We rent service robots to hotels by the month and want a unit of our own to carry orders from reception to guest rooms.
It is a delivery robot with two compartments and a charging dock. Each one moves from hotel to hotel and gets rough handling.

1. 1,500 robots a year, each with its dock.
2. Two orders a trip, locked apart, 15 kg each. One compartment takes a box 280 mm wide, 360 deep and 240 high; the other takes one 200 high.
3. It shares lifts and corridors with guests: at most 470 mm wide, 550 long and 1,100 high, turning on the spot within a 650 mm circle.
4. Robot and dock together weigh no more than 75 kg; two people load the van.
5. 1.2 m/s in corridors, and ten hours on a charge.
6. Fully loaded, it crosses 25 mm sills, climbs 10 degree ramps, and stays put on them without power.
7. Guests pull and lean on doors: 80 N at any edge does no harm. Nor does 200 N pushed against the sides, and nothing may rub.
8. A powered door presses on a hand with at most 50 N, and opens within 3 s.
9. The emergency stop works even when the software has failed. The robot notices feet and stairs.
10. It passes bedrooms at night: 55 dB(A) at 1 m. Spilt drinks must not reach its electrics.
11. It finds its dock by itself and charges there from 230 V.
12. At the hotel, one fitter with hand tools changes the battery or any outer panel within 30 minutes.
13. Built cost, dock included: €3,400.

The maker assembles appliances. It has no welding shop, and tooling must be recovered over three years' output.

---

**What a full load does on a ramp**

I allow 63 kg for the robot, so loaded it weighs 93 kg, or 912 N. A 10 degree ramp pulls it back with 912 × sin 10° = 158 N. That force, the turning circle and the sills settle the base. The doors settle the tower.

**Main choices**

| Choice | Option | At the brief's limits | Verdict |
|---|---|---|---|
| Driven wheels | Pair 184 mm behind the middle | far corner sweeps a 904 mm circle | too wide |
| | Rigid pair in the middle, four castors | ramp foot lifts the tyres 184 × sin 10° / 2 = 16 mm | no grip |
| | Sprung pair in the middle | 576 mm circle, tyres follow the floor | chosen |
| Doors | Hinged | leaf over 320 mm wide stands out in the corridor | gets hit |
| | Sliding in one plane | upper leaf needs 295 mm more height: 1,281 mm | too tall |
| | Sliding in two planes | each leaf parks over the other | chosen |
| Tower skin, 1.2 m² | 1.5 mm steel | 14 kg, taking the set to about 77 kg | too heavy |
| | 3 mm ABS | 3.7 kg | chosen |

**Wheels that keep their grip**

Each driven wheel is a 6.5 inch hub motor, rated at 6.5 N m with a 16 N m peak. Direct drive has no gears to whine at night. At 174 rpm it gives 1.5 m/s. The ramp asks 158 / 2 × 0.0825 = 6.5 N m a wheel before rolling drag, so long climbs draw on the peak; how long the motor bears that must be worked out from its heating. The 9 N m spring-applied brakes exceed that standing still.

Each hub sits on a milled aluminium swing arm. The spring is compressed 40 mm at about 3.1 N/mm and presses with some 122 N. With the wheel's own weight the tyre carries 160 N. The wheel drops 23 mm and rises 12, which covers the 16 mm at the ramp foot. A sharp crest asks for 16 mm of rise, so there the robot rocks over its tyres for a moment.

The pivot lies 107 mm ahead of the axle and 47 mm above the floor. Pull or braking therefore changes tyre load by only 47/107 = 0.44 of itself. Nose down on the ramp, the two tyres keep 320 − 0.44 × 158 = 250 N and need a friction of 0.63. A smooth or wet ramp may give less, and much stronger springs would lift the empty robot's castors. So the castors must get brakes that hold without power: with every wheel braked, a friction of 158 / (912 × cos 10°) = 0.18 is enough. They must also come on when the tyres slip on the way down, gently enough not to pitch the loaded robot forward, which has to be tested.

The four 75 mm castors are the weak point. A 25 mm step asks for a push of √(37.5² − 12.5²) / 12.5 = 2.8 times the castor's load, so sills are crossed on momentum. I chose small castors because they let the base stay low; larger ones must replace them, sized by trials at full load, and they will raise the tower. The present ones already swing a few millimetres from tub and skirt, so the base must grow longer too, and whether 550 mm is enough has to be checked.

**Doors that guests lean on**

The upper leaf slides down and the lower one slides up, 16 mm behind it. Both travel 295 mm. Each leaf is screwed to a metal hoop whose legs pass through slots in the jambs to a rail and a belt on each side. One cross shaft drives both belts, so the leaf can't skew.

The shaft moves the belt 75 mm a turn. At 100 rpm that is 125 mm/s, or 2.4 s a stroke. The 1 N m worm motor could pull 84 N; its bridge limits it to 60 N upward and 20 N downward. With a 21 N leaf, a hand feels 60 − 21 = 39 N or 20 + 21 = 41 N. The self-locking worm is also the lock.

This limit makes the upper hoop aluminium. In steel it would weigh about 2.2 kg more, and the downward force would pass 60 N.

**A frame without welds**

The chassis is one folded 4 mm steel tub. The battery lies low between the wheels, and a ledge at each end carries two castors. Turned posts lift a tray for the electronics, then a closed steel deck. On the deck stand two folded uprights, two extruded pillars, two shelves and a top plate, squared by a rear brace.

The compartments are seamless tubs behind a 10 mm lip, so a spilt drink stays inside. The mouths are 320 mm wide. With the doors open, 272 mm of height is clear above and 235 below; both are about 409 mm deep.

**Materials and processes**

Three years make 4,500 sets. That carries moulds for the shells, but not a press die for each of some twenty sheet parts, so metal is laser-cut and folded. One side panel mould serves both sides.

| Pieces | Material | Process and what it asks |
|---|---|---|
| Cap, doors, panels, fascia, sill, liners | ABS | moulded; draft, thin ribs |
| Skirts, dock case | ABS V0 | moulded; openings along the pull, on slides or drilled |
| Lamp diffusers, light band | PC | moulded |
| Contact carrier; belt clamps; end pads | PBT-GF30 V0; acetal; TPU | moulded |
| Chassis, deck, uprights, forks, guards, lower hoop | S235 | laser-cut, folded where needed |
| Tray | S355 | laser-cut |
| Shelves, brace, straps, hatch, screen bars, dock plate | DC01 | laser-cut, folded where needed |
| Upper hoop, top plate, lidar plate | aluminium 5052-H32 | laser-cut, folded where needed |
| Pillars | aluminium 6063-T6 | extruded, sawn |
| Swing arms, axle clamps; spring seats | aluminium 6061-T6 | milled; turned |
| Posts; pins and cross shafts | 11SMnPb30; stainless 303 | turned |
| Hoop spacers | S235 | sawn bar |
| Charging contacts | brass C260 | laser-cut, tapped |
| Springs | spring steel | coiled |
| Gaskets and pads | foam | die-cut |
| Power, control, door and lamp boards | FR4 | reflow-soldered |

Bought in: hub motors, castors, rails, belts, door motors, battery, charger, computers, screen and sensors.

**Seeing, stopping and wiring**

A planar lidar looks through a slot round the front. Two small depth sensors in the slot's roof look down for feet and stairs; they serve the cost aim better than depth cameras. Sonar pairs cover front and back.

The stop button's first contact feeds the relay that supplies wheels, brakes and doors. A capacitor holds the relay for 0.6 to 1.2 s while the wheels slow; then the brakes fall in. The cut-off itself needs no software.

A power and CAN trunk climbs the left pillar and a network cable the right. No cable moves with a door. Motor leads leave the hubs inward with a slack loop.

**Building and mending it**

The base is built first, then the tower frame on its deck, then rails, liners, door drives, fascia and doors. Cap, panels and skirts close it.

The battery comes out downward on its hatch after four screws, so the robot must be raised or laid over. One fitter can't safely do that with 63 kg, so he needs a hand-cranked stand that lifts and locks it, and its use counts in the 30 minutes. Wheels, castors and hatch leave it little of the chassis to hold, so whether the tall robot stays steady on it has to be tested before anyone reaches beneath. A side panel's screws lie behind the skirts, and its hooks free only once the rear panel is off. That hides the screws, but costs time. Each skirt also has two screws driven from below, so every outer panel needs the stand too. The cap and the doors take longest, since their screws are reached only with the side panels off.

**Check against the brief**

| Need | Verdict |
|---|---|
| 1. Volume | processes suit it; tooling recovery not costed, capacity to be confirmed |
| 2. Two boxes | met: 320 × 272 and 320 × 235 mm clear, about 409 mm deep |
| 2. 15 kg each, locked | shelf met at 54 MPa, where DC01 may yield from 140; lock to be tested |
| 3. Size, turning | met as modelled: 420 × 492 × 986 mm, 576 mm circle; to be checked again with larger castors and feet |
| 4. Mass | met as modelled: 67 kg with dock; to be checked again with larger castors, their brakes, feet and any larger battery, for which 8 kg is left; rough handling in and out of the van to be tested |
| 5. Speed, shift | speed met: 1.5 m/s; shift to be tested: 25.6 V × 25 Ah / 60 W = 10.7 h, with a new battery and an estimated mean draw; aged below 94% of its capacity it misses ten hours, so the pack must grow or the draw shrink |
| 6. Sills | missed at full load by estimate; lighter loads to be tested |
| 6. Ramps | brake torque met, 6.5 of 9 N m; long climbs just above rated torque and grip of 0.63 nose down to be tested; missed on smooth or wet ramps, which need the castor brakes |
| 7. 80 N on doors | to be tested, carriages and inserts included, and also for rubbing: about 2.3 mm lie between the upper leaf's screw heads and the lower leaf |
| 7. 200 N on sides | wheel guard met: 179 of S235's 235 MPa, and it bends 0.7 of the 3 mm to the hub; panels and skirts to be tested; missed for tipping: with castors swung in to 114 mm, a push above about 618 × 0.114 / 200 = 0.35 m can tip the empty robot |
| 8. Door force, time | time met: 2.4 s; steady force 41 N by calculation, the first blow on a hand to be tested |
| 9. Stop; feet and stairs | stop cuts power without software; its circuit and the sensing are to be tested; nothing looks down behind, so the robot needs a rear floor sensor |
| 10. Noise, spills | to be tested |
| 11. Docking | 230 V charger fitted; docking to be tested |
| 12. 30 minutes | battery and panels missed until the stand is worked out and tested; panels to be timed on it; the cap and doors are the slow cases |
| 13. €3,400 | not costed: pieces, bought units, assembly and tooling must be added up before release; folded sheet, the shared panel mould and one planar lidar serve it |

Against tipping, feet must swing out on the side to which the robot leans, at least 200 × 1.1 / 618 = 0.36 m from its middle, plus what its weight shifts in the lean, if the tower grows to the 1,100 mm allowed, since no fixed stance within 470 mm reaches that far. Whether they act in time and spare a guest's toes has to be tested. The model below still lacks these feet, the larger castors with their brakes, the longer base, the rear floor sensor, the battery's reserve for ageing and the stand; all of them hold up its release.

The dock's upper back reaches 20 mm further toward the wall than anything below it, so a skirting board up to 20 mm thick and 165 mm high fits beneath. With 15 mm less reach only about 6 mm would be left. A board thicker than 20 mm still holds the dock off the wall.

design.py (build123d, millimetres) builds the pieces and their assembly, and ends with product, the parts list, where each made piece names the folder of its shop programs. Its other words: bodies: what moves as one, the first standing still; joins: how the copies of a body hold; joints: a tree, each at 0 in the pose drawn; stops: copies that meet at the end of a range; couples: gears, screws, belts and cables; rolls: how it runs on the floor; springs: their two ends; order: each copy with the way it comes from, and how far; show: about six seconds of the product at work; along: threaded on before the wire is fixed; carries: the load of its use; yearly: how many are made in a year; spec: the ratings, loads, sizes and flows of such a product; drives: what moves each axis; tools: tool points with their payload; harnesses: wires and cables with their ends, holds and runs, cut to length. Part 1 of 4:

FILE: design.py
"""Hotel delivery robot: two compartments behind sliding doors, on a sprung differential-drive base, at its dock.

The front is -y, the robot's left is +x, and the origin lies on the floor between the drive wheels.
"""
from functools import cache
from math import asin, atan2, cos, degrees, hypot, pi, radians, sin, tan

from build123d import *


# ---------------------------------------------------------------- sizes of the skin
HALF_W, HALF_L, CORNER = 202, 245, 75
CORNER_X, CORNER_Y = HALF_W - CORNER, HALF_L - CORNER
WALL, RIB, SEAM = 3, 1.7, 0.5
PILOT, SMALL_PILOT = 2.4, 1.8  # for thread-forming screws of 2.9 and 2.2 mm
INSERT_FLANGE, INSERT_FLANGE_T = {3: 5.5, 4: 7}, 0.6  # by thread; hoops and frame bear on the flanges of the brass inserts
SQUEEZE = 0.3  # of foam pads and gaskets
CORE_DRAFT = 0.55
EDGE_DRAFT = tan(radians(CORE_DRAFT))  # edges that run along a mould's pull
SIDES = (1, -1)

SKIRT_Z, COLLAR_Z, SILL_FOOT, SILL_Z = 29, 262, 260.8, 268
BULGE, SHOULDER_Z = 7, 222  # the skirt swells over the wheels
TUCK, TUCK_Z = 1.5, 84  # below this line both ends of the skirt draw in toward the lip
SKIRT_ROWS = [(50, TUCK, BULGE + TUCK), (TUCK_Z, 0, BULGE), (SHOULDER_Z, 0, BULGE), (266, 0, 2.5)]  # height, inset, bulge
LIP_ROWS = [(24, 2, BULGE), (35, -1, BULGE), (46, -1, BULGE)]
SLOT_Z, SLOT_END = (215, 240), -127
GROOVE_Z, GROOVE_END, GROOVE_SLANT, GROOVE_DEPTH = (194, 226), -39, 6, 10
LIP_R, ROOT_R = 4, WALL / 2  # the lower lip of slot and groove, and the inside corners
BAND_Z, STRIP, STRIP_END, CHANNEL_DEPTH = sum(GROOVE_Z) / 2, (8, 1.6), -48, 3  # the LED strip lies in a channel behind the light band
CHANNEL_ROWS = [(BAND_Z + z, GROOVE_DEPTH + more) for z, more in ((-26, 0), (-9, 0), (-5, CHANNEL_DEPTH), (5, CHANNEL_DEPTH), (9, 0), (26, 0))]  # height, inset
STRIP_LEAD_X, STRIP_LEAD_HOLE, BAND_DRAFT = 112, 6, 1
LAMP_Z, LAMP_TIP_X, LAMP_BACK_Y = (152, 176), (78, 94), (-199, -188)  # at the lamp's lower and upper edge
LENS_LEDGE, LEDGE_X, LEDGE_DEPTH = 2.7, 104, 64  # each diffuser is bonded with silicone to a ledge along both its long edges
LAMP_BOARD_AT, LAMP_BOARD, LAMP_HOLES = (139, -204, 164), (78, 18), [(-33, 0), (33, 0)]
CREASE_TIP = (40, 98)
STOP_Z, STOP_WELL, STOP_RIM, STOP_DEPTH, STOP_HOLE = 149, 56, 3, 22, 22.3  # IEC 60947-5-1 22 mm panel hole
SONAR_D, SONAR_PITCH, SONAR_SEAT, SONAR_HOLES = 16, 27, 12.5, (-26, 26)
FRONT_SONARS, REAR_SONARS = [(0, 193)], [(-126, 242), (0, 242), (126, 242)]
CONTACT_Z, CONTACT_PITCH, CONTACT, CONTACT_HOLES = 116, 26, (44, 14, 6), (-13, 13)
CARRIER, CARRIER_DEPTH = (56, 54), 8
TERMINAL_L, TERMINAL_HOLE = 10, 9.5
SPRUE_HOLES = {True: (STOP_Z, STOP_HOLE), False: (CONTACT_Z, 10)}  # drilled where the sprue stood, front and rear
SKIRT_SEAM, SEAM_SCREW_Z = 0.2, (58, 203)  # the skirts meet in a hairline, with two screws sunk in it
SEAM_WELL, SEAM_SINK, SCOOP = 9, 1.5, (28, 1.2, 12)  # a scoop fades out forward from each well: length, depth, diameter of its round
# two depth sensors look down and ahead from the roof of the lidar's slot, at the floor from 0.1 to 2.7 m off
FLOOR_SENSORS, FLOOR_SENSOR_HOLES, FLOOR_SENSOR_DIP, PEEP_HOLE, PEEP_Y = [(100, 252), (-100, 252)], (-12, 12), 35, 14, -234.5
# on the right shoulder: y and z, then width, height and corner radius of the body and of the bezel
SERVICE_UNITS = {"Main switch": ((88, 240), (26, 13, 6), (39, 19, 9)), "Charge socket": ((18, 246), (12, 12, 6), (15, 15, 7.5)),
                 "Release button": ((-18, 246), (12, 12, 6), (15, 15, 7.5)), "Service port": ((-55, 244), (18, 18, 2), (23, 23, 2))}
SERVICE_DEPTH, SERVICE_PLAY, BEZEL_H = 16, 0.25, 1.2
LUG_X, LUG_W, LUG_T, LUG_TIP = (-126, -52, 52, 126), 22, 2.2, -222
LUG_H, LUG_SCREW_Y, LUG_HOLE = 2 * LUG_T + 4.4, -228, 3.6  # the inner lugs are screwed to the chassis from below
LUG_SCREWS = [(x, LUG_SCREW_Y) for x in LUG_X[1:3]]

JAMB_Y, FASCIA_Y, FASCIA_X, FASCIA_TOP = -CORNER_Y, -195, (176, 167), 955
PANEL_TOP, BROW_Z, CAP_EDGE, CAP_BLEND = 920, 939, 961, 3
STEP_Y = (-220, -197)  # the S in the seam between cap and door
DOOR_INSET, UPPER_DOOR_Z, LOWER_DOOR_Z = {"lower": 16, "upper": 0}, 565, (270, 582)
BROW_GAP, JAMB_GAP, THRESHOLD_GAP = 1.5, 2, 4  # the doors run clear of cap, jambs and fascia
DOOR_TRAVEL, DOOR_BOSS = 295, 6
HOOP_Z, HOOP_H, HOOP_T, HOOP_X = 357, 80, 3, {"lower": 182, "upper": 192}
DOOR_RIB_X, DOOR_RIB_Z, HOOP_RIM = (-105, -35, 35, 105), {"lower": (283, 420, 557), "upper": (593, 756, 919)}, 10
DOOR_SCREWS = {which: [(x, z) for x in DOOR_RIB_X for z in rows] for which, rows in DOOR_RIB_Z.items()}
GUIDE_SLOT = 5.5
POSTER, POSTER_Z, POSTER_DEPTH = 212, (284, 882), 4
TONGUE, TAB_W, TAB_Z = 7, 24, 239
SIDE_MID, SIDE_LENGTH, SIDE_TABS, REAR_TABS, REAR_TAB_Y = 2, 337, (-56, 88), (-59, 59), 236
REAR_EDGE = SIDE_MID + SIDE_LENGTH / 2 + SEAM
SIDE_TOP = PANEL_TOP - 1  # warm side panels have room to grow under the cap
CATCH_X, CATCH_T, CATCH_L = HALF_W - WALL - 1.2, 2, 5  # the jambs' ribs and the rear panel's fingers lie behind the side panels' edges
HOOK_Z, HOOK_W, HOOK_L, HOOK_T, HOOK_PLAY = (490, 710), 32, 6, 2, 0.3
FINGER_PITCH, FINGER_T, FINGER_ROOT = 6, 2.2, 20
MOUTH_W, MOUTH_R, MOUTH = 320, 15, {"lower": (320, 245), "upper": (600, 315)}  # floor height, inside height
MOUTH_LIP, MOUTH_GASKET_T = 10, 3  # the lip keeps goods and spilt drinks in
LINER_DEPTH, LINER_WALL, LINER_DRAFT = 412, 3, 1
LINER_SPRUE_Z = {"lower": 115, "upper": 150}  # the middle of the back wall, from the floor
LINER_BOSSES = {which: [(x, z) for x in (-120, 120)] for which, z in LINER_SPRUE_Z.items()}
LEVEL_SCREW_Z, FASCIA_SCREW_X = (304, 584, 933), (-110, 110)

# y, then x and z of the band's foot, x and z of its shoulder, z of its crown
CAP_ROWS = [(-250, 122, 961, 112, 961.2, 961.6), (-125, 146, 966.5, 124, 977.5, 979.5), (0, 154, 968.5, 129, 983.5, 985.5),
            (125, 146, 966.5, 124, 979, 981), (250, 122, 961, 112, 961.6, 962)]
SCREEN_Y, SCREEN_Z, SCREEN_TILT = -43, 977.5, 2.3
WINDOW, SCREEN, GASKET_T = (222, 139), (238, 155, 6), 1.5
SCREEN_BARS, SCREEN_BAR_X = (-55, 25), 126
MIC_Y, MIC_Z, MIC_D, MIC_RING, MIC_SEAT, MIC_HOLES = 97, 986, 88, 34, 977, (-20, 20)
MIC_GASKET, MIC_PORT = (78, 58, 2), 3
CAP_SEAT, CAP_SCREWS = 949, [(s * 183, y) for y in (-148, 100) for s in SIDES]

DOCK_W, DOCK_H, DOCK_BACK, DOCK_DEPTH, DOCK_R = 340, 336, 388, 100, 22
DOCK_STEP, DOCK_REACH = (15, 165), 14  # the upper part reaches back to the wall, over the skirting board
DOCK_PLATE_Y, DOCK_SPACER, DOCK_SCREWS = -12, 70, [(x, z) for x in (-140, 140) for z in (36, 300)]
DOCK_MARK, NOSE_HOLE = (60, 50, 12), 25  # the lidar knows the dock by its two dents
CHARGER_Z, CHARGER_HOLES, EARTH_AT, INLET_AT, DOCK_LAMP_Z = 215, (170, 50), (110, 130), (-52, 150), 300

# ---------------------------------------------------------------- sizes of the base
WHEEL_R, TRACK, TYRE_W, AXLE_D, AXLE_FLATS = 82.5, 336, 45, 16, 14  # 6.5 inch hub servo
FLOOR_Z, CHASSIS_T, TUB_X, TUB_Y, CASTER_H = 33, 4, 140, 123, 95
FLOOR_TOP, LEDGE_TOP = FLOOR_Z + CHASSIS_T, CASTER_H + CHASSIS_T
CASTERS = [(s * 130, y) for y in (-184, 184) for s in SIDES]
CASTER_R, CASTER_TRAIL, CASTER_HOLES, CASTER_PLATE_T = 37.5, 16, 48, 2.5
ARM_X, ARM_W, ARM_T, ARM_NOSE, PIVOT_Y, PIVOT_Z, PIN_D = 118, 40, 10, 9, -107, 47, 10
ARM_TOP, ARM_SLOPE, BUSH_D = WHEEL_R - AXLE_FLATS / 2, 20, PIN_D + 2
FORK_W, FORK_L, FORK_T, FORK_Y, FORK_HOLES = ARM_W + 10.6, 38, 4, -97, (20, 22)
CLAMP_L, CLAMP_H, CLAMP_GAP, CLAMP_SCREW_Y = 54, 24, 0.5, 17.5
SPIGOT_D, SPIGOT_H = 29.5, 7  # centres the spring at each end
# One spring of 3.1 N/mm presses on each arm with 122 N on a level floor, 48 N at full drop and 160 N at full rise.
# With the wheel's own weight that puts 160 N on the tyre, and the empty robot keeps all four casters down on a ramp of 13 degrees
SPRING_Z, SPRING_D, SPRING_WIRE, SPRING_COILS, SPRING_FREE = ARM_TOP + CLAMP_GAP + CLAMP_H, 36, 3, 7.5, 105
# the wheel rises 12 and drops 23 mm; the foot of a 13 degree ramp takes 21
BUFFER_D, BUFFER_H, BUFFER_Y, SEAT_H, SEAT_FLANGE = 16, 10, -33, 37, 3
POST_D, POST_H, SHORT_POST_H, M6_TAPPED, M6_DRILLED = 16, 79, 69, 17, 21
TRAY_Z, TRAY_T = LEDGE_TOP + SHORT_POST_H, 4
TRAY_TOP = TRAY_Z + TRAY_T
DECK_Z, DECK_T = TRAY_TOP + POST_H, 4
DECK_TOP = DECK_Z + DECK_T
SPRING_L = TRAY_Z - SEAT_FLANGE - SPRING_Z
LOWER_POSTS = [(s * 176, y) for y in (-154, 154) for s in SIDES]
GUARD_SCREWS = [(183, s * y) for y in (138, 170) for s in SIDES]
UPPER_POSTS = [(s * 180, y) for y in (-106, 106) for s in SIDES]
BATTERY, STRAP_Y, STRAP_W, STRAP_SCREW_X = (130, 165, 126), 40, 44, 78
HATCH_T, HATCH_Y, HATCH_SCREWS = 2, (-85, 110), [(s * 82, y) for y in (-64, 100) for s in SIDES]
PLUG_BAY_X = (-56, 0)  # the tub's floor hems the battery in all round; its plugs pass through a bay behind it
LUG_SEAT = CASTER_H + (CHASSIS_T - LUG_H) / 2 + (HALF_L + LUG_SCREW_Y) * EDGE_DRAFT
DRIVER_Y, DRIVER, DRIVER_HOLES = -174, (126, 90, 31), (140, 64)
LIDAR_Y, LIDAR_HEAD, LIDAR_BASE, LIDAR_H, LIDAR_HOLES = -172, 54, (60, 60, 33), 60, 46
LIDAR_PLATE_T, LIDAR_PLATE_HOLES = 4, (76, 44)
COMPUTER_AT, COMPUTER, COMPUTER_HOLES = (-54, 4), (108, 104, 42), (80, 118)
FAN_AT, FAN, FAN_HOLES = (-125, -108), 50, 40
BOARD_T, BOARD_R, BOARD_HOLE, BOARD_RIM, STANDOFF_H, STANDOFF_D = 1.6, 3, 3.2, 5, 10, 4.2
TRAY_GROMMETS, TRUNK_AT = [(36, -102), (-54, 114)], (165, 186)
SILL_SCREWS = [(s * x, y) for x, y in ((60, -220), (160, -190)) for s in SIDES]

# ---------------------------------------------------------------- sizes of the tower and the door drives
FRAME_X, UPRIGHT_T, SHEET_T, FLANGE = 163, 3, 2, 21
RAIL_X = FRAME_X + UPRIGHT_T
NUT_HOLE, NUT_BODY = {4: 5.4, 6: 8.7}, {4: (7.9, 2), 6: (11, 4)}  # self-clinching nuts by thread
SEAM_STRAP_X, SEAM_STRAP_W, SEAM_STRAP_HEAD = HALF_W + BULGE - WALL - 0.2 - SHEET_T, 18, (16, 30)
FRAME_FRONT, FRAME_BACK, BRACE_T = FASCIA_Y + WALL, 233, 1.5
UPRIGHT_Y, UPRIGHT_TOP, FOOT_X, FOOT_SCREWS, STRAP_SCREWS = (-165, 40), 957, 180, (-150,), (-8, 8)
PILLAR, PILLAR_Y, PILLAR_PORT, PILLAR_WEB, PILLAR_L = (20, 40), 150, 14, 7, 686
ROOF_Z = 919
ROOF_TOP = ROOF_Z + SHEET_T
BRACE_SCREW_X, BRACE_FOOT = (-120, 120), [(x, 216) for x in (-100, 100)]
RAIL_Y, SHUT_Z = {"lower": -148, "upper": -56}, {"lower": HOOP_Z, "upper": HOOP_Z + DOOR_TRAVEL}
MOTOR_SIDE = {"lower": 1, "upper": -1}  # the end switches sit on the other side
BLOCK_L, BLOCK_W, BLOCK_H, BLOCK_HOLES, BLOCK_THREAD, RAIL_PITCH = 45.4, 27, 13, 20, 3.5, 25  # MGN12H
RAIL_L, RAIL_Z = 370, HOOP_Z + DOOR_TRAVEL / 2
RAIL_HOLES = [RAIL_PITCH * k for k in range(-7, 8)]
RAIL_SCREWS = [RAIL_HOLES[k] for k in (2, 5, 9, 12)]
PAD_W, PAD_H, PAD_FACE = 21, 10.8, (DOOR_TRAVEL + BLOCK_L) / 2 - RAIL_HOLES[-1]  # from the rail's last hole
TEETH, BELT_PITCH, BELT_L, BELT_W, BELT_T, BELT_X = 25, 3, 1401, 6, 1.3, 169
PULLEY_R = TEETH * BELT_PITCH / 2 / pi - 0.38
SHAFT_BEHIND, SHAFT_Z, SHAFT_D, SHAFT_L, SHAFT_FLAT = 60, 941, 8, 370, (58, 0.7)
IDLER_Z = SHAFT_Z - (BELT_L - TEETH * BELT_PITCH) / 2
STRAND_BEHIND = SHAFT_BEHIND - PULLEY_R - BELT_T / 2
GRIP_HOLES = [(39, z) for z in (-9, 9)]  # behind the rail
CARRIER_HOLES = [(i * BLOCK_HOLES / 2, j * BLOCK_HOLES / 2) for i in SIDES for j in SIDES]
BEARING_SEAT, GEARBOX_HOLES, SPACER = 15.99, 22, (63, 35, HOOP_X["upper"] - HOOP_X["lower"])
SPACER_HOLES, SPACER_SINK, LEAD_IN = [(u, v) for u in (0, 26) for v in (-11, 11)], 1, 0.3
SUNK = {3: (3.2, 6.72), 4: (4.3, 8.96)}  # hole and head of ISO 10642 screws by thread
SWITCH_HOLES, SWITCH_SEAT, LEAD_BEHIND, BUSHING_Z = (-10, 10), 5, 21, 940
END_SWITCHES = {which: [(RAIL_Y[which] + LEAD_BEHIND, HOOP_Z - reach), (RAIL_Y[which] + 28, HOOP_Z + DOOR_TRAVEL + reach)]
                for which, reach in (("lower", HOOP_H / 2 - 12), ("upper", SPACER[1] / 2 - 4))}  # the steel hoop or spacer passes 2 mm over them
SHELF_SCREW_Y, ROOF_SCREW_Y = [y + SHAFT_BEHIND for y in RAIL_Y.values()], list(RAIL_Y.values())
SPEAKER_Y, SPEAKER_HOLES = -176, (-41, 41)
AERIALS = [(x, 948) for x in (-125, -62, 62)]
# middle, size and the far face of the sheet that carries it
BOARDS = {"Power board": ((50, 114), (160, 84), TRAY_Z), "Control board": ((58, -6), (92, 104), TRAY_Z),
          "Door board": ((76, 98), (100, 80), ROOF_Z), "Screen computer": ((-46, 164), (104, 90), ROOF_Z)}

X, Y, Z = (1, 0, 0), (0, 1, 0), (0, 0, 1)
UP, DOWN, FRONT, BACK, LEFT, RIGHT = Z, (0, 0, -1), (0, -1, 0), Y, X, (-1, 0, 0)
UPRIGHTS = {1: "Left upright-1", -1: "Right upright-1"}
PILLAR_TIES, RAIL_TIES = 145, 125  # pitch of the ties
# rows of cable tie mounts: what they stick to, the way they face, and for each its place and the way the cable runs
LANES = {
    "left wheel": ("Chassis-1", UP, [((86, -138, LEDGE_TOP), Y)]),
    "right wheel": ("Chassis-1", UP, [((-86, -138, LEDGE_TOP), Y)]),
    "drives": ("Tray-1", DOWN, [((-82, y, TRAY_Z), Y) for y in (50, -66)]),
    "lidar": ("Tray-1", UP, [((6.5, y, TRAY_TOP), Y) for y in (-85, 54)]),
    "front plug": ("Tray-1", UP, [((80, -122, TRAY_TOP), Y)]),
    "rear plug": ("Tray-1", UP, [((132, 52, TRAY_TOP), Y)]),
    "network": ("Tray-1", UP, [((-104, 126, TRAY_TOP), Y)]),
    "service": ("Deck-1", DOWN, [((x, 19, DECK_Z), X) for x in (-105, -20, 40)]),
    "left pillar": ("Rear pillar-1", BACK, [((FRAME_X + PILLAR[0] / 2, PILLAR_Y + PILLAR[1] / 2, z), Z) for z in range(295, 900, PILLAR_TIES)]),
    "right pillar": ("Rear pillar-2", BACK, [((-FRAME_X - PILLAR[0] / 2, PILLAR_Y + PILLAR[1] / 2, z), Z) for z in range(295, 900, PILLAR_TIES)]),
    **{f"{which} rail": (UPRIGHTS[-s], (-s, 0, 0), [((-s * RAIL_X, RAIL_Y[which] + LEAD_BEHIND, z), Z) for z in range(387, 900, RAIL_TIES)]) for which, s in MOTOR_SIDE.items()},
    "trunk": ("Top plate-1", UP, [((118, 176, ROOF_TOP), X)]),
    "lower motor": ("Top plate-1", UP, [((100, y, ROOF_TOP), Y) for y in (-116, 26)]),
    "upper motor": ("Top plate-1", UP, [((-25, 62, ROOF_TOP), X)]),
    "lower sensors": ("Top plate-1", UP, [((-118, -118, ROOF_TOP), X), ((-30, -118, ROOF_TOP), X), ((8, -62, ROOF_TOP), Y), ((8, 30, ROOF_TOP), Y)]),
    "upper sensors": ("Top plate-1", UP, [((130, 26, ROOF_TOP), Y)]),
    "radio": ("Top plate-1", UP, [((-72, y, ROOF_TOP), Y) for y in (-140, -40, 90)]),
    "front skirt": ("Front skirt-1", BACK, [((x, WALL - HALF_L, 192), X) for x in (58, -58)]),
    "rear skirt": ("Rear skirt-1", FRONT, [((x, HALF_L - GROOVE_DEPTH - CHANNEL_DEPTH - WALL, BAND_Z), X) for x in (90, 36, -90)]),
    "contacts": ("Rear skirt-1", FRONT, [((58, HALF_L - WALL, 160), Z)]),
}
TIES = [(lane, host, way, at, run) for lane, (host, way, places) in LANES.items() for at, run in places]

ADD, CUT, KEEP = Mode.ADD, Mode.SUBTRACT, Mode.INTERSECT


# ---------------------------------------------------------------- planes, sketches and features
def level(z):
    """Sketch in (x, y); extrudes upward."""
    return Plane.XY.offset(z)


def across(y):
    """Sketch in (x, z); extrudes toward the front."""
    return Plane.XZ.offset(-y)


def along(x):
    """Sketch in (y, z); extrudes toward +x."""
    return Plane.YZ.offset(x)


def rects(w, h, at=((0, 0),), r=0):
    with BuildSketch() as sketch, Locations(*at):
        RectangleRounded(w, h, r) if r else Rectangle(w, h)
    return sketch.sketch


def span(u0, u1, v0, v1, r=0):
    return rects(abs(u1 - u0), abs(v1 - v0), [((u0 + u1) / 2, (v0 + v1) / 2)], r)


def discs(d, at=((0, 0),)):
    with BuildSketch() as sketch, Locations(*at):
        Circle(d / 2)
    return sketch.sketch


def slots(length, w, at, angle=0):
    with BuildSketch() as sketch, Locations(*at):
        SlotOverall(length, w, rotation=angle)
    return sketch.sketch


def hexagon(flats):
    with BuildSketch() as sketch:
        RegularPolygon(flats / 2, 6, major_radius=False)
    return sketch.sketch


def outline(*corners):
    """A polygon; a corner's third number is its radius."""
    points = [c[:2] for c in corners]
    turn = sum(a[0] * b[1] - a[1] * b[0] for a, b in zip(points, points[1:] + points[:1]))
    with BuildSketch() as sketch:
        Polygon(*(points if turn > 0 else points[::-1]), align=None)
        for u, v, r in (c for c in corners if len(c) == 3):
            fillet(sketch.vertices().sort_by_distance((u, v, 0))[0], r)
    return sketch.sketch


def both(*half):
    """The points of one half, then those of the mirrored half on the way back."""
    return [*half, *((-p[0], *p[1:]) for p in reversed(half))]


def grid(w, h, at=(0, 0)):
    return [(at[0] + i * w / 2, at[1] + j * h / 2) for i in SIDES for j in SIDES]


def ring(r, count, at=(0, 0), start=0):
    return [(at[0] + r * cos(radians(start + 360 * k / count)), at[1] + r * sin(radians(start + 360 * k / count))) for k in range(count)]


def plan(inset=0):
    return rects(2 * (HALF_W - inset), 2 * (HALF_L - inset), r=CORNER - inset)


def folded(points, t, r):
    """The section of a sheet whose middle runs through the points, bent at the inside radius r."""
    line = [Vector(*p) for p in points]
    ways = [(b - a).normalized() for a, b in zip(line, line[1:])]
    flanks = {1: [], -1: []}
    for point, before, after in zip(line, ways[:1] + ways, ways + ways[-1:]):
        mitre = Vector(0, 0, 1).cross(before + after) * (t / 2 / (1 + before.dot(after)))
        turn = before.cross(after).Z
        for side, flank in flanks.items():
            corner = point + mitre * side
            flank.append((corner.X, corner.Y) + ((r if turn * side > 0 else r + t,) if abs(turn) > 1e-6 else ()))
    return outline(*flanks[1], *reversed(flanks[-1]))


def pad(plane, sketch, amount, mode=ADD):
    """Extrudes a sketch from a plane."""
    extrude(plane * sketch, amount, dir=plane.z_dir, mode=mode)


def drafted(plane, sketch, amount, angle=1, mode=ADD):
    """Extrudes a sketch from a plane, narrowing as it goes."""
    solids = [Solid.extrude_taper(face, (0, 0, abs(amount)), angle) for face in sketch.faces()]
    add([plane.location * (s if amount > 0 else s.mirror(Plane.XY)) for s in solids], mode=mode)


def holes(plane, d, at, depth):
    pad(plane, discs(d, at), depth, CUT)


def cored(plane, d, at, depth):
    """Holes that drafted core pins leave."""
    drafted(plane, discs(d, at), depth, CORE_DRAFT, CUT)


def countersunk(plane, d, at, depth, sink=0):
    """Holes for countersunk screws whose heads end so far under the plane; the cones centre what they hold."""
    hole, head = SUNK[d]
    holes(plane, hole, at, -depth)
    drafted(plane, discs(head + 2 * sink, at), (d - head) / 2 - sink, 45, CUT)


def blind_m6(plane, at=((0, 0),)):
    holes(plane, 6, at, M6_TAPPED)
    holes(plane, 5, at, M6_DRILLED)


def turned(*profile, mode=ADD):
    """Revolves (radius, z) corners about Z."""
    revolve(Plane.XZ * outline(*profile), Axis.Z, mode=mode)


def bosses(plane, at, height, d):
    """Drafted screw bosses whose seats lie in the plane and whose roots lie the height beyond it."""
    drafted(plane.offset(height), discs(d + 2 * abs(height) * tan(radians(1)), at), -height)


# ---------------------------------------------------------------- skirts and lamps
def skirt_plan(inset, bulge):
    """One half of the base in plan, open end at y = 0."""
    r, lean = CORNER - inset, (2 * bulge - 2) / (CORNER_Y + 5)
    tangent = (CORNER_X + r * cos(lean), -CORNER_Y - r * sin(lean))
    waist = (HALF_W + bulge - inset, 0)
    with BuildSketch() as sketch:
        with BuildLine():
            TangentArc((CORNER_X, inset - HALF_L), tangent, tangent=(1, 0))
            TangentArc(tangent, waist, tangent=(sin(lean), cos(lean)))
            mirror(about=Plane.YZ)
            Line(*both((CORNER_X, inset - HALF_L)))
            Line(*both(waist))
        make_face()
    return sketch.sketch


@cache
def lamp_pocket(grow=0):
    (z0, z1), (x0, x1), (y0, y1) = LAMP_Z, LAMP_TIP_X, LAMP_BACK_Y
    with BuildPart() as pocket:
        mouth = outline((x0 - 1.9 * grow, z0 - grow, 2 + grow), (HALF_W + 20, z0 - grow), (HALF_W + 20, z1 + grow), (x1 - 0.5 * grow, z1 + grow, 10 + max(grow, -4 * grow)))
        drafted(across(-HALF_L - 2), mouth, -70)
        back = 1.1 * grow
        pad(along(0), outline((-260, 2 * z0 - z1), (2 * y0 - y1 + back, 2 * z0 - z1), (2 * y1 - y0 + back, 2 * z1 - z0), (-260, 2 * z1 - z0)), 250, KEEP)
    return pocket.part


def ledge_coring(grow=0):
    """The room behind the diffusers' ledges, where the wall steps in with them."""
    with BuildPart() as coring:
        for z, out in zip(LAMP_Z, (-1, 1)):
            drafted(across(LEDGE_DEPTH - HALF_L), span(LEDGE_X + WALL - grow, HALF_W, z + out * (WALL - LENS_LEDGE - grow), z + out * 2 * WALL), LEDGE_DEPTH, CORE_DRAFT)
        pad(level(SKIRT_Z), plan(2 * WALL - grow), SILL_Z, KEEP)
        mirror(about=Plane.YZ)
    return coring.part


def mouth_wedge(z, end, grow, slant=0, root=()):
    """The side view of a slot that opens toward the front; root holds the radius of its inside corners."""
    rise = (end + HALF_L) * EDGE_DRAFT
    lead = 15 * EDGE_DRAFT
    return outline((-HALF_L - 15, z[0] - grow - lead), (end + grow, z[0] - grow + rise, *root), (end + grow - slant, z[1] + grow - rise, *root), (-HALF_L - 15, z[1] + grow + lead))


def groove_side_view(grow):
    return mouth_wedge(GROOVE_Z, GROOVE_END, grow, GROOVE_SLANT)


def level_edges(shape, z0, z1, inset):
    """The edges between two heights that run round the skirt, so far inside its skin."""
    rim = skirt_plan(inset, BULGE).face().outer_wire()
    return [e for e in shape.edges() if all(z0 < (p := e @ t).Z < z1 and rim.distance_to((p.X, p.Y, 0)) < 0.8 for t in (0, 0.5, 1)) and abs((e % 0.5).Z) < 0.1]


@cache
def rear_groove(grow):
    """The groove for the light band, with the strip's channel in its back wall."""
    with BuildPart() as groove:
        pad(along(-250), groove_side_view(grow), 500)
        loft([level(z) * skirt_plan(inset + grow, BULGE) for z, inset in CHANNEL_ROWS], ruled=True, mode=CUT)
        for z in (GROOVE_Z[0] - grow, GROOVE_Z[1] + grow):
            fillet(level_edges(groove, z - 2.5, z + 2.5, GROOVE_DEPTH + grow), ROOT_R + grow)
        for z, inset in CHANNEL_ROWS[1:-1]:
            fillet(level_edges(groove, z - 1, z + 1, inset + grow), ROOT_R)
    return groove.part


@cache
def crease(inset):
    """The facet that runs from a lamp's tip down toward the middle, and fades."""
    face, (x, z), top = inset - HALF_L, CREASE_TIP, LAMP_TIP_X[0] + 2
    with BuildPart() as facet:
        loft([level(LAMP_Z[0] + 4) * outline((top - 2, face - 1), (top + 3, face + 3), (top + 26, face - 1)),
              level(z - 18) * outline((x - 13, face - 1), (x - 12.9, face - 0.92), (x - 12.44, face - 1))], ruled=True)
    return facet.part


@cache
def skirt_body(inset=0):
    with BuildPart() as body:
        loft([level(z) * skirt_plan(inset + more, bulge) for z, more, bulge in LIP_ROWS + SKIRT_ROWS], ruled=True)
    return body.part


@cache
def skirt_form(front, inset=0):
    """The solid form of a skirt, or of the room so far inside it. The rear one is built facing the front too."""
    low, high = SLOT_Z if front else GROOVE_Z
    slot = mouth_wedge(SLOT_Z, SLOT_END, inset, root=[ROOT_R + inset])
    with BuildPart() as form:
        add(skirt_body(inset))
        if front:
            pad(along(-250), slot & span(-300, SLOT_END - WALL, 0, SILL_Z), 500, CUT)  # as far as its lip is rounded
        else:
            add(rear_groove(inset), mode=CUT)
        fillet(level_edges(form, low - inset - 0.5, low - inset + 2.5, inset), max(LIP_R - inset, ROOT_R))
        if inset == WALL:
            fillet(level_edges(form, high + inset - 2.5, high + inset + 0.5, inset), ROOT_R)
        add([lamp_pocket(inset), lamp_pocket(inset).mirror(Plane.YZ)], mode=CUT)
        if front:
            pad(along(-250), slot, 500, CUT)
            drafted(across(-HALF_L), discs(STOP_WELL + 2 * inset, [(0, STOP_Z)]), -STOP_DEPTH - inset, 14, CUT)
            floor, *_, rim = form.edges(Select.LAST).filter_by(GeomType.CIRCLE).sort_by(SortBy.RADIUS)
            fillet(rim, max(STOP_RIM - inset, ROOT_R))
            fillet(floor, ROOT_R + inset)
            add([crease(inset), crease(inset).mirror(Plane.YZ)], mode=CUT)
        else:
            drafted(across(-HALF_L), rects(CARRIER[0] + 1.5 + 2 * inset, CARRIER[1] + 1.5 + 2 * inset, [(0, CONTACT_Z)], 8 + inset), -CARRIER_DEPTH - inset, 3, CUT)
    return form.part


def skirt_trim():
    """A skirt's side view."""
    nose, end = -HALF_L - 10, -SKIRT_SEAM / 2
    return outline((nose, SKIRT_Z - nose * EDGE_DRAFT), (end, SKIRT_Z), (end, COLLAR_Z), (nose, COLLAR_Z + nose * EDGE_DRAFT))


@cache
def shoulder(name):
    """Where a unit sits on the right shoulder: z runs outward, square to the skin, and x toward the front."""
    y, z = SERVICE_UNITS[name][0]
    point, normal = skirt_body().find_intersection_points(Axis((-250, -abs(y), z), LEFT))[0]
    out = Vector(normal.X, normal.Y if y < 0 else -normal.Y, normal.Z)
    return Plane((point.X, y, z), Vector(UP).cross(out), out).location


def unit_outline(size, grow=0):
    w, h, r = size
    return discs(w + 2 * grow) if 2 * r == w else rects(w + 2 * grow, h + 2 * grow, r=r + grow)


def service_openings(front):
    """The snap-in holes of the shoulder's units."""
    s = -1 if front else 1
    for name, ((y, z), body, _) in SERVICE_UNITS.items():
        if (y < 0) == front:
            middle = (shoulder(name) * Pos(0, 0, -WALL / 2)).position
            drafted(along(s * (WALL - middle.X)), Pos(-abs(middle.Y), middle.Z) * unit_outline(body, SERVICE_PLAY), -2 * s * WALL, CORE_DRAFT, CUT)


def seam_wells(front):
    """Each skirt has half of the wells in which the seam screws lie sunk."""
    skin, (length, depth, d), at = HALF_W + BULGE, SCOOP, [(0, z) for z in SEAM_SCREW_Z]
    with BuildPart() as wells:
        drafted(along(skin), discs(SEAM_WELL, at), -SEAM_SINK, 5)
        pad(along(skin), discs(4.5, at), -2 * WALL)
        for z in SEAM_SCREW_Z if front else ():
            pad(Plane((skin - depth + d / 2, 0, z), UP, (0.6 * depth, -length, 0)), discs(d), length + 4)
        mirror(about=Plane.YZ)
    return wells.part


def skirt(front, drilled):
    sonars, seat = FRONT_SONARS if front else REAR_SONARS, across(SONAR_SEAT - HALF_L)
    lamp_x, lamp_y, lamp_z = LAMP_BOARD_AT
    lamp_screws = both(*((lamp_x + u, lamp_z + v) for u, v in LAMP_HOLES))
    sonar_screws = [(x + u, z) for x, z in sonars for u in SONAR_HOLES]
    sonar_screws += [(x + u, z) for x, z in FLOOR_SENSORS for u in FLOOR_SENSOR_HOLES if front]
    mid, half = CASTER_H + CHASSIS_T / 2, CHASSIS_T / 2
    jaw = [(-HALF_L, half - 0.1), (LUG_TIP - 4, half + 0.1), (LUG_TIP, half + 1.2)]
    with BuildPart(mode=Mode.PRIVATE) as inner:  # forked lugs that slide onto the chassis, and bosses for the sensors
        drafted(across(-HALF_L), rects(LUG_W, LUG_H, [(x, mid) for x in LUG_X]), -LUG_TIP - HALF_L, CORE_DRAFT)
        pad(along(-250), outline(*((y, mid + gap) for y, gap in jaw), *((y, mid - gap) for y, gap in reversed(jaw))), 500, CUT)
        bosses(seat, sonar_screws, SONAR_SEAT, 5)
        cored(seat, SMALL_PILOT, sonar_screws, SONAR_SEAT)
        pad(level(SKIRT_Z), skirt_plan(WALL / 2, BULGE), SILL_Z, KEEP)
    with BuildPart(mode=Mode.PRIVATE) as ledges:
        for z in LAMP_Z:
            drafted(across(LEDGE_DEPTH - HALF_L), span(LEDGE_X, HALF_W, z - LENS_LEDGE, z + LENS_LEDGE), LEDGE_DEPTH, CORE_DRAFT)
        pad(level(SKIRT_Z), plan(WALL), SILL_Z, KEEP)
        add(lamp_pocket(WALL / 2), mode=KEEP)
    with BuildPart() as shell:
        add(skirt_form(front))
        add(skirt_form(front, WALL), mode=CUT)
        pad(along(-250), skirt_trim(), 500, KEEP)
        add([inner.part, ledges.part, ledges.part.mirror(Plane.YZ)])
        add(ledge_coring(), mode=CUT)
        holes(seat, SONAR_D + 0.4, [(x + s * SONAR_PITCH / 2, z) for x, z in sonars for s in SIDES], 15)
        bosses(across(lamp_y), lamp_screws, -12.4, 6)
        cored(across(lamp_y), PILOT, lamp_screws, -12)
        pad(across(lamp_y), rects(14, 10, both((lamp_x, lamp_z)), 2), -18, CUT)  # the lamp's plug
        add(seam_wells(front), mode=CUT)
        service_openings(front)
        if front:
            add(lidar_notch(), mode=CUT)
        else:
            holes(across(-HALF_L), STRIP_LEAD_HOLE, [(STRIP_LEAD_X, BAND_Z)], -20)
            cored(seat, SMALL_PILOT, [(x, z) for x, z in sonar_screws if abs(x) > CORNER_X], 6)
            holes(across(-HALF_L), 4.5, [(x, CONTACT_Z + s * CONTACT_PITCH / 2) for x in CONTACT_HOLES for s in SIDES], -15)
            holes(across(-HALF_L), TERMINAL_HOLE, [(0, CONTACT_Z + s * CONTACT_PITCH / 2) for s in SIDES], -15)
        if drilled:
            holes(level(mid), LUG_HOLE, LUG_SCREWS, -LUG_H)
            z, d = SPRUE_HOLES[front]
            holes(across(-HALF_L), d, [(0, z)], -30)
            if front:
                holes(level(SLOT_Z[1] - 1), PEEP_HOLE, [(x, PEEP_Y) for x, _ in FLOOR_SENSORS], WALL + 2)
    return shell.part


@cache
def lidar_notch():
    r = LIDAR_HEAD / 2 + 3
    with BuildPart() as notch:
        pad(level(SLOT_Z[0] - 6), outline(*both((r, LIDAR_Y - r, r - 1), (r + 4, SLOT_END + 8))), SLOT_Z[1] - SLOT_Z[0] + 4)
    return notch.part


def make_front_skirt(drilled=True):
    return skirt(True, drilled)


def make_rear_skirt(drilled=True):
    return skirt(False, drilled)


def make_left_diffuser():
    with BuildPart() as lens:
        pad(level(LAMP_Z[0] - 5), plan(), 40)
        pad(level(LAMP_Z[0] - 5), plan(WALL), 40, CUT)
        add(lamp_pocket(-SEAM), mode=KEEP)
    return lens.part


def make_right_diffuser():
    with BuildPart() as lens:
        mirror(make_left_diffuser(), Plane.YZ)
    return lens.part


def band_form(inset):
    """All that lies behind a face of the light band, which leans in toward its top."""
    low, high = GROOVE_Z
    with BuildPart() as form:
        loft([level(low) * skirt_plan(inset - (high - low) * tan(radians(BAND_DRAFT)), BULGE), level(high) * skirt_plan(inset, BULGE)], ruled=True)
    return form.part


def make_light_band():
    """The opal band in the rear groove, from flank to flank; it is bonded with neutral silicone to the ledges above and below the LED strip."""
    with BuildPart() as band:
        add(band_form(GROOVE_DEPTH - WALL))
        add(band_form(GROOVE_DEPTH), mode=CUT)
        pad(along(-250), groove_side_view(-ROOT_R), 500, KEEP)
    return band.part


def make_contact_carrier():
    """Insulates the two charging contacts, and rims each."""
    at = [(0, s * CONTACT_PITCH / 2) for s in SIDES]
    with BuildPart() as carrier:
        drafted(level(0), rects(*CARRIER, r=7.5), 2.5)
        drafted(level(2.5), rects(CONTACT[0] + 4.5, CONTACT[1] + 4.5, at, 6.2), 3)
        drafted(level(5.5), rects(CONTACT[0] + 0.7, CONTACT[1] + 0.7, at, 4.3), -3, mode=CUT)
        holes(level(0), 4.5, [(x, y) for x in CONTACT_HOLES for _, y in at], 3)
        holes(level(0), TERMINAL_HOLE, at, 3)
    return carrier.part


def make_charging_contact():
    """Two screws hold it; the current leaves by a post in its middle, metal on metal."""
    with BuildPart() as contact:
        pad(level(0), rects(*CONTACT[:2], r=4), CONTACT[2])
        holes(level(0), 4, [(x, 0) for x in (0, *CONTACT_HOLES)], CONTACT[2])
    return contact.part


def make_sill():
    """The rounded ledge on which the lower door closes."""
    z, end = SILL_FOOT, JAMB_Y + WALL
    with BuildPart() as sill:
        drafted(level(z), plan(), SILL_Z - z)
        fillet(sill.edges().group_by(Axis.Z)[-1], 5.5)
        drafted(level(z), plan(2.5), SILL_Z - z - 2.5, 15, CUT)
        pad(level(z - 1), span(-250, 250, end, 250), 20, CUT)
        bosses(level(DECK_TOP), SILL_SCREWS, SILL_Z - DECK_TOP - 2, 6)
        cored(level(DECK_TOP), PILOT, SILL_SCREWS, 10.5)
    return sill.part


# ---------------------------------------------------------------- doors and panels
def brow_line(lift):
    """The seam over the upper door in side view, from the front back."""
    y0, y1 = STEP_Y
    return [(-HALF_L - 5, BROW_Z + lift), (y0, BROW_Z + lift - (y0 + HALF_L + 5) * EDGE_DRAFT, 16), (y1, PANEL_TOP + lift, 10)]


def door_side_view(which):
    (z0, z1), nose, edge, rise = LOWER_DOOR_Z, -HALF_L - 5, JAMB_Y - JAMB_GAP, (CORNER + 5 - JAMB_GAP) * EDGE_DRAFT
    if which == "upper":
        return outline(*brow_line(SEAM - BROW_GAP), (edge, PANEL_TOP + SEAM - BROW_GAP - 0.3), (edge, UPPER_DOOR_Z + rise), (nose, UPPER_DOOR_Z))
    return outline((nose, z0), (edge, z0 + rise), (edge, z1 - rise), (nose, z1))


def hoop_face(which):
    return DOOR_INSET[which] + WALL + DOOR_BOSS - HALF_L


def threshold():
    """The lower door's top flange in side view: it closes the shaft in front of the upper mouth"""
    nose, tip, z = -HALF_L - 5, FASCIA_Y - THRESHOLD_GAP, LOWER_DOOR_Z[1] - WALL
    return outline((nose, z), (tip, z + (tip - nose) * EDGE_DRAFT), (tip, z + 2 * WALL), (nose, z + 2 * WALL))


def door(which):
    inset, seat, rib_z, screws = DOOR_INSET[which], hoop_face(which), DOOR_RIB_Z[which], DOOR_SCREWS[which]
    with BuildPart(mode=Mode.PRIVATE) as room:
        pad(level(SILL_Z - 5), plan(inset + WALL), 700)
        if which == "lower":
            pad(along(-250), threshold(), 500, CUT)
            fillet([e for e in room.edges(Select.LAST) if e.center().Y < FASCIA_Y - THRESHOLD_GAP - 1 and e.center().Z < LOWER_DOOR_Z[1]], ROOT_R)
    with BuildPart() as panel:
        pad(level(SILL_Z - 5), plan(inset), 700)
        add(room.part, mode=CUT)
        pad(along(-250), door_side_view(which), 500, KEEP)
        inside = across(seat - DOOR_BOSS)  # ribs and bosses for brass inserts
        drafted(inside, rects(RIB, rib_z[2] - rib_z[0], [(x, rib_z[1]) for x in DOOR_RIB_X]), -4.5, 0.6)
        drafted(inside, rects(2 * DOOR_RIB_X[-1], RIB, [(0, z) for z in rib_z]), -5, 0.6)
        bosses(across(seat - INSERT_FLANGE_T), screws, DOOR_BOSS - INSERT_FLANGE_T, 9)
        holes(across(seat), 4, screws, DOOR_BOSS)
    return panel.part


def make_upper_door():
    return door("upper")


def make_lower_door():
    return door("lower")


def side_panel_outline():
    half, z = SIDE_LENGTH / 2, COLLAR_Z + SEAM
    return outline((0, z), *both((half, z - half * EDGE_DRAFT), (half, SIDE_TOP)))


def make_side_panel():
    """One piece for both sides. Its tongue goes up behind the cap, its hooks hold on jamb and rear panel, its tabs are screwed to the deck behind the skirt."""
    half, inside = SIDE_LENGTH / 2 - 14, along(HALF_W - WALL)
    leg, toe = SIDE_LENGTH / 2 - HOOK_L, CATCH_X - (CATCH_T + HOOK_T) / 2 - HOOK_PLAY
    with BuildPart() as panel:
        drafted(inside, side_panel_outline(), WALL, 1.5)
        pad(inside, span(-half, half, SIDE_TOP - 2.5, PANEL_TOP + TONGUE), -WALL)  # tongue, tabs, ribs and hooks
        pad(inside, span(-half, half, COLLAR_Z - 2.3, COLLAR_Z + 2.5), -WALL)
        for y in SIDE_TABS:
            pad(inside, span(y - TAB_W / 2, y + TAB_W / 2, TAB_Z - 7, COLLAR_Z, 3), -WALL)
        holes(inside, 4.5, [(y, TAB_Z) for y in SIDE_TABS], -WALL)
        drafted(inside, rects(RIB, PANEL_TOP - COLLAR_Z - 4, [(y, (PANEL_TOP + COLLAR_Z) / 2) for y in (-150, -75, 0, 75, 150)]), -2.8)
        drafted(inside, rects(2 * half, RIB, [(0, z) for z in range(380, 900, 110)]), -WALL)
        for s in SIDES:
            drafted(inside, rects(RIB, HOOK_W + 1, [(s * leg, z) for z in HOOK_Z]), toe - HOOK_T / 2 - inside.origin.X, CORE_DRAFT)
            drafted(across(s * leg), rects(HOOK_T, HOOK_W, [(toe, z) for z in HOOK_Z]), -s * HOOK_L, 3)
    return panel.part


def poster_field(grow):
    with BuildPart() as field:
        drafted(across(HALF_L + 1 - grow), span(-POSTER / 2 - grow / 2, POSTER / 2 + grow / 2, POSTER_Z[0] - grow / 2, POSTER_Z[1] + grow / 2, 20), POSTER_DEPTH + 1, 45)
        fillet(field.edges().group_by(Axis.Y)[0], ROOT_R + grow)
    return field.part


@cache
def rear_form(inset=0):
    with BuildPart() as form:
        pad(level(SILL_Z - 100), plan(inset), 850)
        add(poster_field(inset), mode=CUT)
        if inset:
            fillet(form.faces().sort_by(Axis.Y)[-1].inner_wires()[0].edges(), ROOT_R)
    return form.part


def rear_side_view():
    edge, tail, foot, top = REAR_EDGE, HALF_L + 5, COLLAR_Z + SEAM, PANEL_TOP + 0.2
    return outline((edge, foot - edge * EDGE_DRAFT), (tail, foot - tail * EDGE_DRAFT), (tail, top), (edge, top - (tail - edge) * EDGE_DRAFT))


def rear_fingers():
    """Ribs that run on past the rear panel's edges, three into each hook of the side panels"""
    inner, outer, tip, root = CATCH_X - CATCH_T / 2, CATCH_X + CATCH_T / 2, REAR_EDGE - CATCH_L, REAR_EDGE + FINGER_ROOT
    with BuildPart() as fingers:
        pad(level(0), outline((inner, REAR_EDGE), (inner + LEAD_IN, tip), (outer - LEAD_IN, tip), (outer, REAR_EDGE), (HALF_W - 1, REAR_EDGE),
                              (inner - FINGER_ROOT * EDGE_DRAFT, root)), PANEL_TOP)
        mirror(about=Plane.YZ)
        ribs = rects(2 * HALF_W, FINGER_T, [(0, z + k * FINGER_PITCH) for z in HOOK_Z for k in (-1, 0, 1)])
        drafted(across(root), ribs, root - tip, CORE_DRAFT, KEEP)
    return fingers.part


def make_rear_panel():
    """Wraps both rear corners, with a sunk field for a poster."""
    inside = HALF_L - WALL
    foot = COLLAR_Z + SEAM - inside * EDGE_DRAFT
    with BuildPart() as panel:
        add(rear_form())
        add(rear_form(WALL), mode=CUT)
        pad(along(-250), rear_side_view(), 500, KEEP)
        add(rear_fingers())
        pad(across(inside), span(-CORNER_X + 7, CORNER_X - 7, PANEL_TOP - 2.5, PANEL_TOP + TONGUE), WALL)  # tongue, ribs and tabs
        drafted(across(inside), rects(RIB, PANEL_TOP - COLLAR_Z - 20, both((POSTER / 2 + 7, (PANEL_TOP + COLLAR_Z) / 2))), inside - FRAME_BACK - BRACE_T - 0.05, 0.6)
        for x in REAR_TABS:
            pad(across(inside), span(x - TAB_W / 2, x + TAB_W / 2, foot, foot + WALL), inside - REAR_TAB_Y - WALL)
            drafted(across(REAR_TAB_Y + WALL), span(x - TAB_W / 2, x + TAB_W / 2, TAB_Z - 7, foot + WALL), WALL, 3)
        holes(across(inside), 4.5, [(x, TAB_Z) for x in REAR_TABS], 10)
    return panel.part


def fascia_corners(inset, back):
    (x0, x1), side = FASCIA_X, 0.7 * inset
    return both((x1 - side, FASCIA_Y + inset, ROOT_R + WALL - inset), (x0 - side, JAMB_Y + inset, ROOT_R + inset), (HALF_W + 80, JAMB_Y + inset), (HALF_W + 80, back))


def make_fascia():
    """The front of the tower behind the doors: two loading mouths, and jambs with the slots for the door hoops."""
    z0, z1 = HOOP_Z - HOOP_H / 2 - 2, HOOP_Z + DOOR_TRAVEL + HOOP_H / 2 + 8
    face, behind = across(FASCIA_Y), across(JAMB_Y + WALL)
    with BuildPart() as fascia:
        pad(level(SILL_Z), outline(*fascia_corners(0, JAMB_Y + WALL)), FASCIA_TOP)
        pad(level(SILL_Z), outline(*fascia_corners(WALL, 0)), FASCIA_TOP, CUT)
        drafted(behind, outline(*both((HALF_W, SILL_Z + 0.2), (HALF_W, PANEL_TOP), (FASCIA_X[0] + 4, PANEL_TOP), (FASCIA_X[0] + 4, FASCIA_TOP))), 30, 0.6, KEEP)
        for floor, high in MOUTH.values():
            pad(face, span(-MOUTH_W / 2, MOUTH_W / 2, floor + MOUTH_LIP, floor + high, MOUTH_R), -WALL, CUT)
        pad(behind, rects(GUIDE_SLOT, z1 - z0, both(*((x - HOOP_T / 2, (z0 + z1) / 2) for x in HOOP_X.values())), 1), WALL, CUT)
        drafted(behind, rects(CATCH_T, 610, both(((sum(HOOP_X.values()) - HOOP_T) / 2, 600), (CATCH_X, 600))), -CATCH_L, 0.6)  # ribs, screw holes and sound slots
        holes(face, 4.5, [(x, z) for x in FASCIA_SCREW_X for z in LEVEL_SCREW_Z], -WALL)
        pad(face, slots(16, 3, [(x, 933) for x in range(-28, 29, 7)], 90), -WALL, CUT)
    return fascia.part


def liner_form(high, grow):
    """The room of a compartment, its floor level at z = 0 and its mouth at y = 0: the mould's pull leans by the draft."""
    mouth = Plane(Rot(-LINER_DRAFT, 0, 0) * across(-10).location)
    more = grow + 10 * tan(radians(LINER_DRAFT))
    with BuildPart() as room:
        drafted(mouth, span(-MOUTH_W / 2 - more, MOUTH_W / 2 + more, -more, high + more, MOUTH_R + more), -LINER_DEPTH - 7 - grow, LINER_DRAFT)
        fillet(room.faces().sort_by(Axis.Y)[-1].edges(), 6 + grow)
    return room.part


LINER_Y = FRAME_FRONT + (1 - SQUEEZE) * MOUTH_GASKET_T

def liner(which):
    """A tub without a hole: its screws go into blind bosses on its back, and the sprue is cut off level with them"""
    root, seat = LINER_DEPTH + 1, FRAME_BACK - LINER_Y
    with BuildPart() as tub:
        add(liner_form(MOUTH[which][1], LINER_WALL))
        add(liner_form(MOUTH[which][1], 0), mode=CUT)
        split(bisect_by=across(0), keep=Keep.BOTTOM)
        drafted(across(root), discs(7, LINER_BOSSES[which]) + discs(5.6, [(0, LINER_SPRUE_Z[which])]), root - seat, LINER_DRAFT + 1)
        drafted(across(seat), discs(PILOT + 0.1, LINER_BOSSES[which]), 8.2, LINER_DRAFT + CORE_DRAFT, CUT)
    return tub.part


def make_upper_liner():
    return liner("upper")


def make_lower_liner():
    return liner("lower")


def mouth_gasket(which):
    """Seals a liner's edge to the fascia"""
    high = MOUTH[which][1]
    with BuildPart() as gasket:
        pad(level(0), rects(MOUTH_W + 3 * LINER_WALL, high + 2 * LINER_WALL, r=MOUTH_R), -MOUTH_GASKET_T)
        pad(level(0), rects(MOUTH_W, high - MOUTH_LIP, [(0, MOUTH_LIP / 2)], MOUTH_R), -MOUTH_GASKET_T, CUT)
    return gasket.part


def make_upper_mouth_gasket():
    return mouth_gasket("upper")


def make_lower_mouth_gasket():
    return mouth_gasket("lower")


# ---------------------------------------------------------------- cap
SCREEN_PLANE = Plane(Pos(0, SCREEN_Y, SCREEN_Z) * Rot(SCREEN_TILT, 0, 0))
SCREEN_PAD_T = 3
SCREEN_BAR_AT = [(SCREEN_Y + v, round(SCREEN_Z + v * tan(radians(SCREEN_TILT)) - SCREEN[2] - (1 - SQUEEZE) * (GASKET_T + SCREEN_PAD_T), 1)) for v in SCREEN_BARS]


def cap_section(foot_x, foot_z, shoulder_x, shoulder_z, crown_z):
    edge = HALF_W + 4
    with BuildSketch() as sketch:
        with BuildLine():
            flat = Line((edge, CAP_EDGE - 0.4), (foot_x, foot_z))
            crown = ThreePointArc((shoulder_x, shoulder_z), (0, crown_z), (-shoulder_x, shoulder_z), mode=Mode.PRIVATE)
            Bezier(flat @ 1, flat @ 1 + (flat @ 1 - flat @ 0) * 0.04, crown @ 0 - (crown % 0) * (foot_x - shoulder_x) * 0.4, crown @ 0)
            Line(flat @ 0, (edge, PANEL_TOP - 20))
            mirror(about=Plane.YZ)
            add(crown)
            Line(*both((edge, PANEL_TOP - 20)))
        make_face()
    return sketch.sketch


@cache
def cap_form(inset=0):
    with BuildPart() as form:
        loft([Pos(0, 0, -inset) * (across(y) * cap_section(*row)) for y, *row in CAP_ROWS])
        drafted(level(PANEL_TOP - 5), plan(0.85 * inset), 80, 0.6, KEEP)
        rim = plan(0.85 * inset).face().outer_wire()
        fillet([e for e in form.edges() if all((p := e @ t).Z > BROW_Z and rim.distance_to((p.X, p.Y, 0)) < 1 for t in (0, 0.5, 1))], max(CAP_BLEND - inset, ROOT_R))
        drafted(level(MIC_Z - 10 - inset), discs(MIC_D + 20 - inset, [(0, MIC_Y)]), 10, 45)
        if inset:
            fillet(form.edges().sort_by(Axis.Z)[-1], ROOT_R)
    return form.part


def under_cap():
    """All that lies below the cap's rim, in side view."""
    return outline((-320, BROW_Z + SEAM), *brow_line(SEAM), (320, PANEL_TOP + SEAM), (320, PANEL_TOP - 80), (-320, PANEL_TOP - 80))


def make_cap():
    mic_screws = [(x, MIC_Y) for x in MIC_HOLES]
    with BuildPart(mode=Mode.PRIVATE) as inner:  # the screen's seat and the bosses
        drafted(SCREEN_PLANE.offset(10), rects(WINDOW[0] + 7, WINDOW[1] + 7, r=4), -10, 4)
        bosses(level(CAP_SEAT + INSERT_FLANGE_T), CAP_SCREWS, 20, 10)
        bosses(level(MIC_SEAT), mic_screws, 8, 5)
        for y, z in SCREEN_BAR_AT:
            bosses(level(z), both((SCREEN_BAR_X, y)), 20, 6)
        add(cap_form(WALL / 2), mode=KEEP)
    with BuildPart() as cap:
        add(cap_form())
        add(cap_form(WALL), mode=CUT)
        pad(along(-250), under_cap(), 500, CUT)
        add(inner.part)
        drafted(SCREEN_PLANE.offset(12), rects(WINDOW[0] + 2.5, WINDOW[1] + 2.5, r=3), -13, 6, CUT)
        holes(level(MIC_Z), 2.5, ring(MIC_RING, 6, (0, MIC_Y), 30), -WALL)
        holes(level(CAP_SEAT + INSERT_FLANGE_T), 5, CAP_SCREWS, 7)
        cored(level(CAP_SEAT), 4.6, CAP_SCREWS, 10.5)
        cored(level(MIC_SEAT), SMALL_PILOT, mic_screws, 6.5)
        for y, z in SCREEN_BAR_AT:
            cored(level(z), PILOT, both((SCREEN_BAR_X, y)), 10)
    return cap.part


def dock_form(inset=0):
    """The dock's case with its open back; its width and height hold at y = 0."""
    back = DOCK_REACH + 1
    lean = back * tan(radians(1))
    with BuildPart() as form:
        drafted(across(back), span(inset - DOCK_W / 2 - lean, DOCK_W / 2 - inset + lean, 2 + inset - lean, DOCK_H - inset + lean, DOCK_R - inset + lean), DOCK_DEPTH - inset + back)
        fillet(form.edges().group_by(Axis.Y)[0], 10 - inset)
        (w, h, depth), grow = DOCK_MARK, 2.2 * inset
        drafted(across(-DOCK_DEPTH), rects(w + grow, h + grow, both((1.2 * w, sum(SLOT_Z) / 2)), 10 + inset), -depth - inset, 25, CUT)
        mouths, *_, floors = form.edges(Select.LAST).group_by(Axis.Y)
        fillet(floors, ROOT_R + inset)
        fillet(mouths, ROOT_R + WALL - inset)
    return form.part


def dock_rim():
    """What the stepped rim leaves out, in side view."""
    depth, z = DOCK_STEP
    return outline((-depth, -60), (80, -60), (80, DOCK_H + 60), (DOCK_REACH, DOCK_H + 60), (DOCK_REACH, z + depth + DOCK_REACH), (-depth, z))


def dock_side():
    """The outside of the dock's left wall, sketched in (y, z)."""
    return Plane(Pos(DOCK_W / 2, 0, 0) * Rot(0, 0, -1) * Plane.YZ.location)


def make_dock_case(drilled=True):
    seat, face = DOCK_PLATE_Y - DOCK_SPACER, across(-DOCK_DEPTH)
    with BuildPart() as case:
        add(dock_form())
        add(dock_form(WALL), mode=CUT)
        pad(along(-200), dock_rim(), 400, CUT)
        bosses(across(seat), DOCK_SCREWS, DOCK_DEPTH - WALL + seat, 9)  # bosses and openings
        holes(across(seat), 5, DOCK_SCREWS, 7)
        cored(across(seat), 4.6, DOCK_SCREWS, DOCK_DEPTH - WALL + seat)
        holes(face, 4.5, grid(46, 46, (0, CONTACT_Z)), -WALL)
        holes(face, 8.2, [(0, DOCK_LAMP_Z)], -WALL)
        pad(dock_side().offset(1), rects(27.4, 31.4, [INLET_AT], 1), -5, CUT)  # IEC 60320 C14 snap-in cut-out
        pad(dock_side().offset(1), slots(44, 3, [(INLET_AT[0], z) for z in range(56, 110, 8)]), -5, CUT)
        if drilled:
            holes(face, NOSE_HOLE, [(0, CONTACT_Z)], -WALL)
    return case.part


DOCK_NUTS = [*grid(*CHARGER_HOLES, (0, CHARGER_Z)), EARTH_AT]


def make_dock_plate():
    y = DOCK_PLATE_Y + SHEET_T / 2
    with BuildPart() as plate:
        pad(along(-163), folded([(y, DOCK_H - 5), (y, SHEET_T / 2), (-DOCK_DEPTH, SHEET_T / 2)], SHEET_T, SHEET_T), 326)
        fillet(plate.edges().filter_by(Axis.Y).group_by(Axis.Z)[-1], 20)
        holes(across(0), 4.5, DOCK_SCREWS, 14)
        holes(across(0), NUT_HOLE[4], DOCK_NUTS, 14)
        pad(across(0), slots(30, 4, [(x, 296) for x in range(-90, 91, 12)], 90), 14, CUT)
    return plate.part


# ---------------------------------------------------------------- chassis and suspension
def board_screws(name):
    """One in each corner, and two more across the middle of a long board."""
    w, h = (size - 2 * BOARD_RIM for size in BOARDS[name][1])
    return grid(w, h) + [(0, s * h / 2) for s in SIDES if w > 2 * h]


def board_holes(name):
    x, y = BOARDS[name][0]
    return [(x + u, y + v) for u, v in board_screws(name)]


CASTER_SCREWS = [p for at in CASTERS for p in grid(CASTER_HOLES, CASTER_HOLES, at)]
SKIRT_SCREWS = [(x, s * y) for s in SIDES for x, y in LUG_SCREWS]
FORK_SCREWS, AXLE_SCREWS = both(*grid(*FORK_HOLES, (ARM_X, FORK_Y))), both(*((ARM_X, s * CLAMP_SCREW_Y) for s in SIDES))
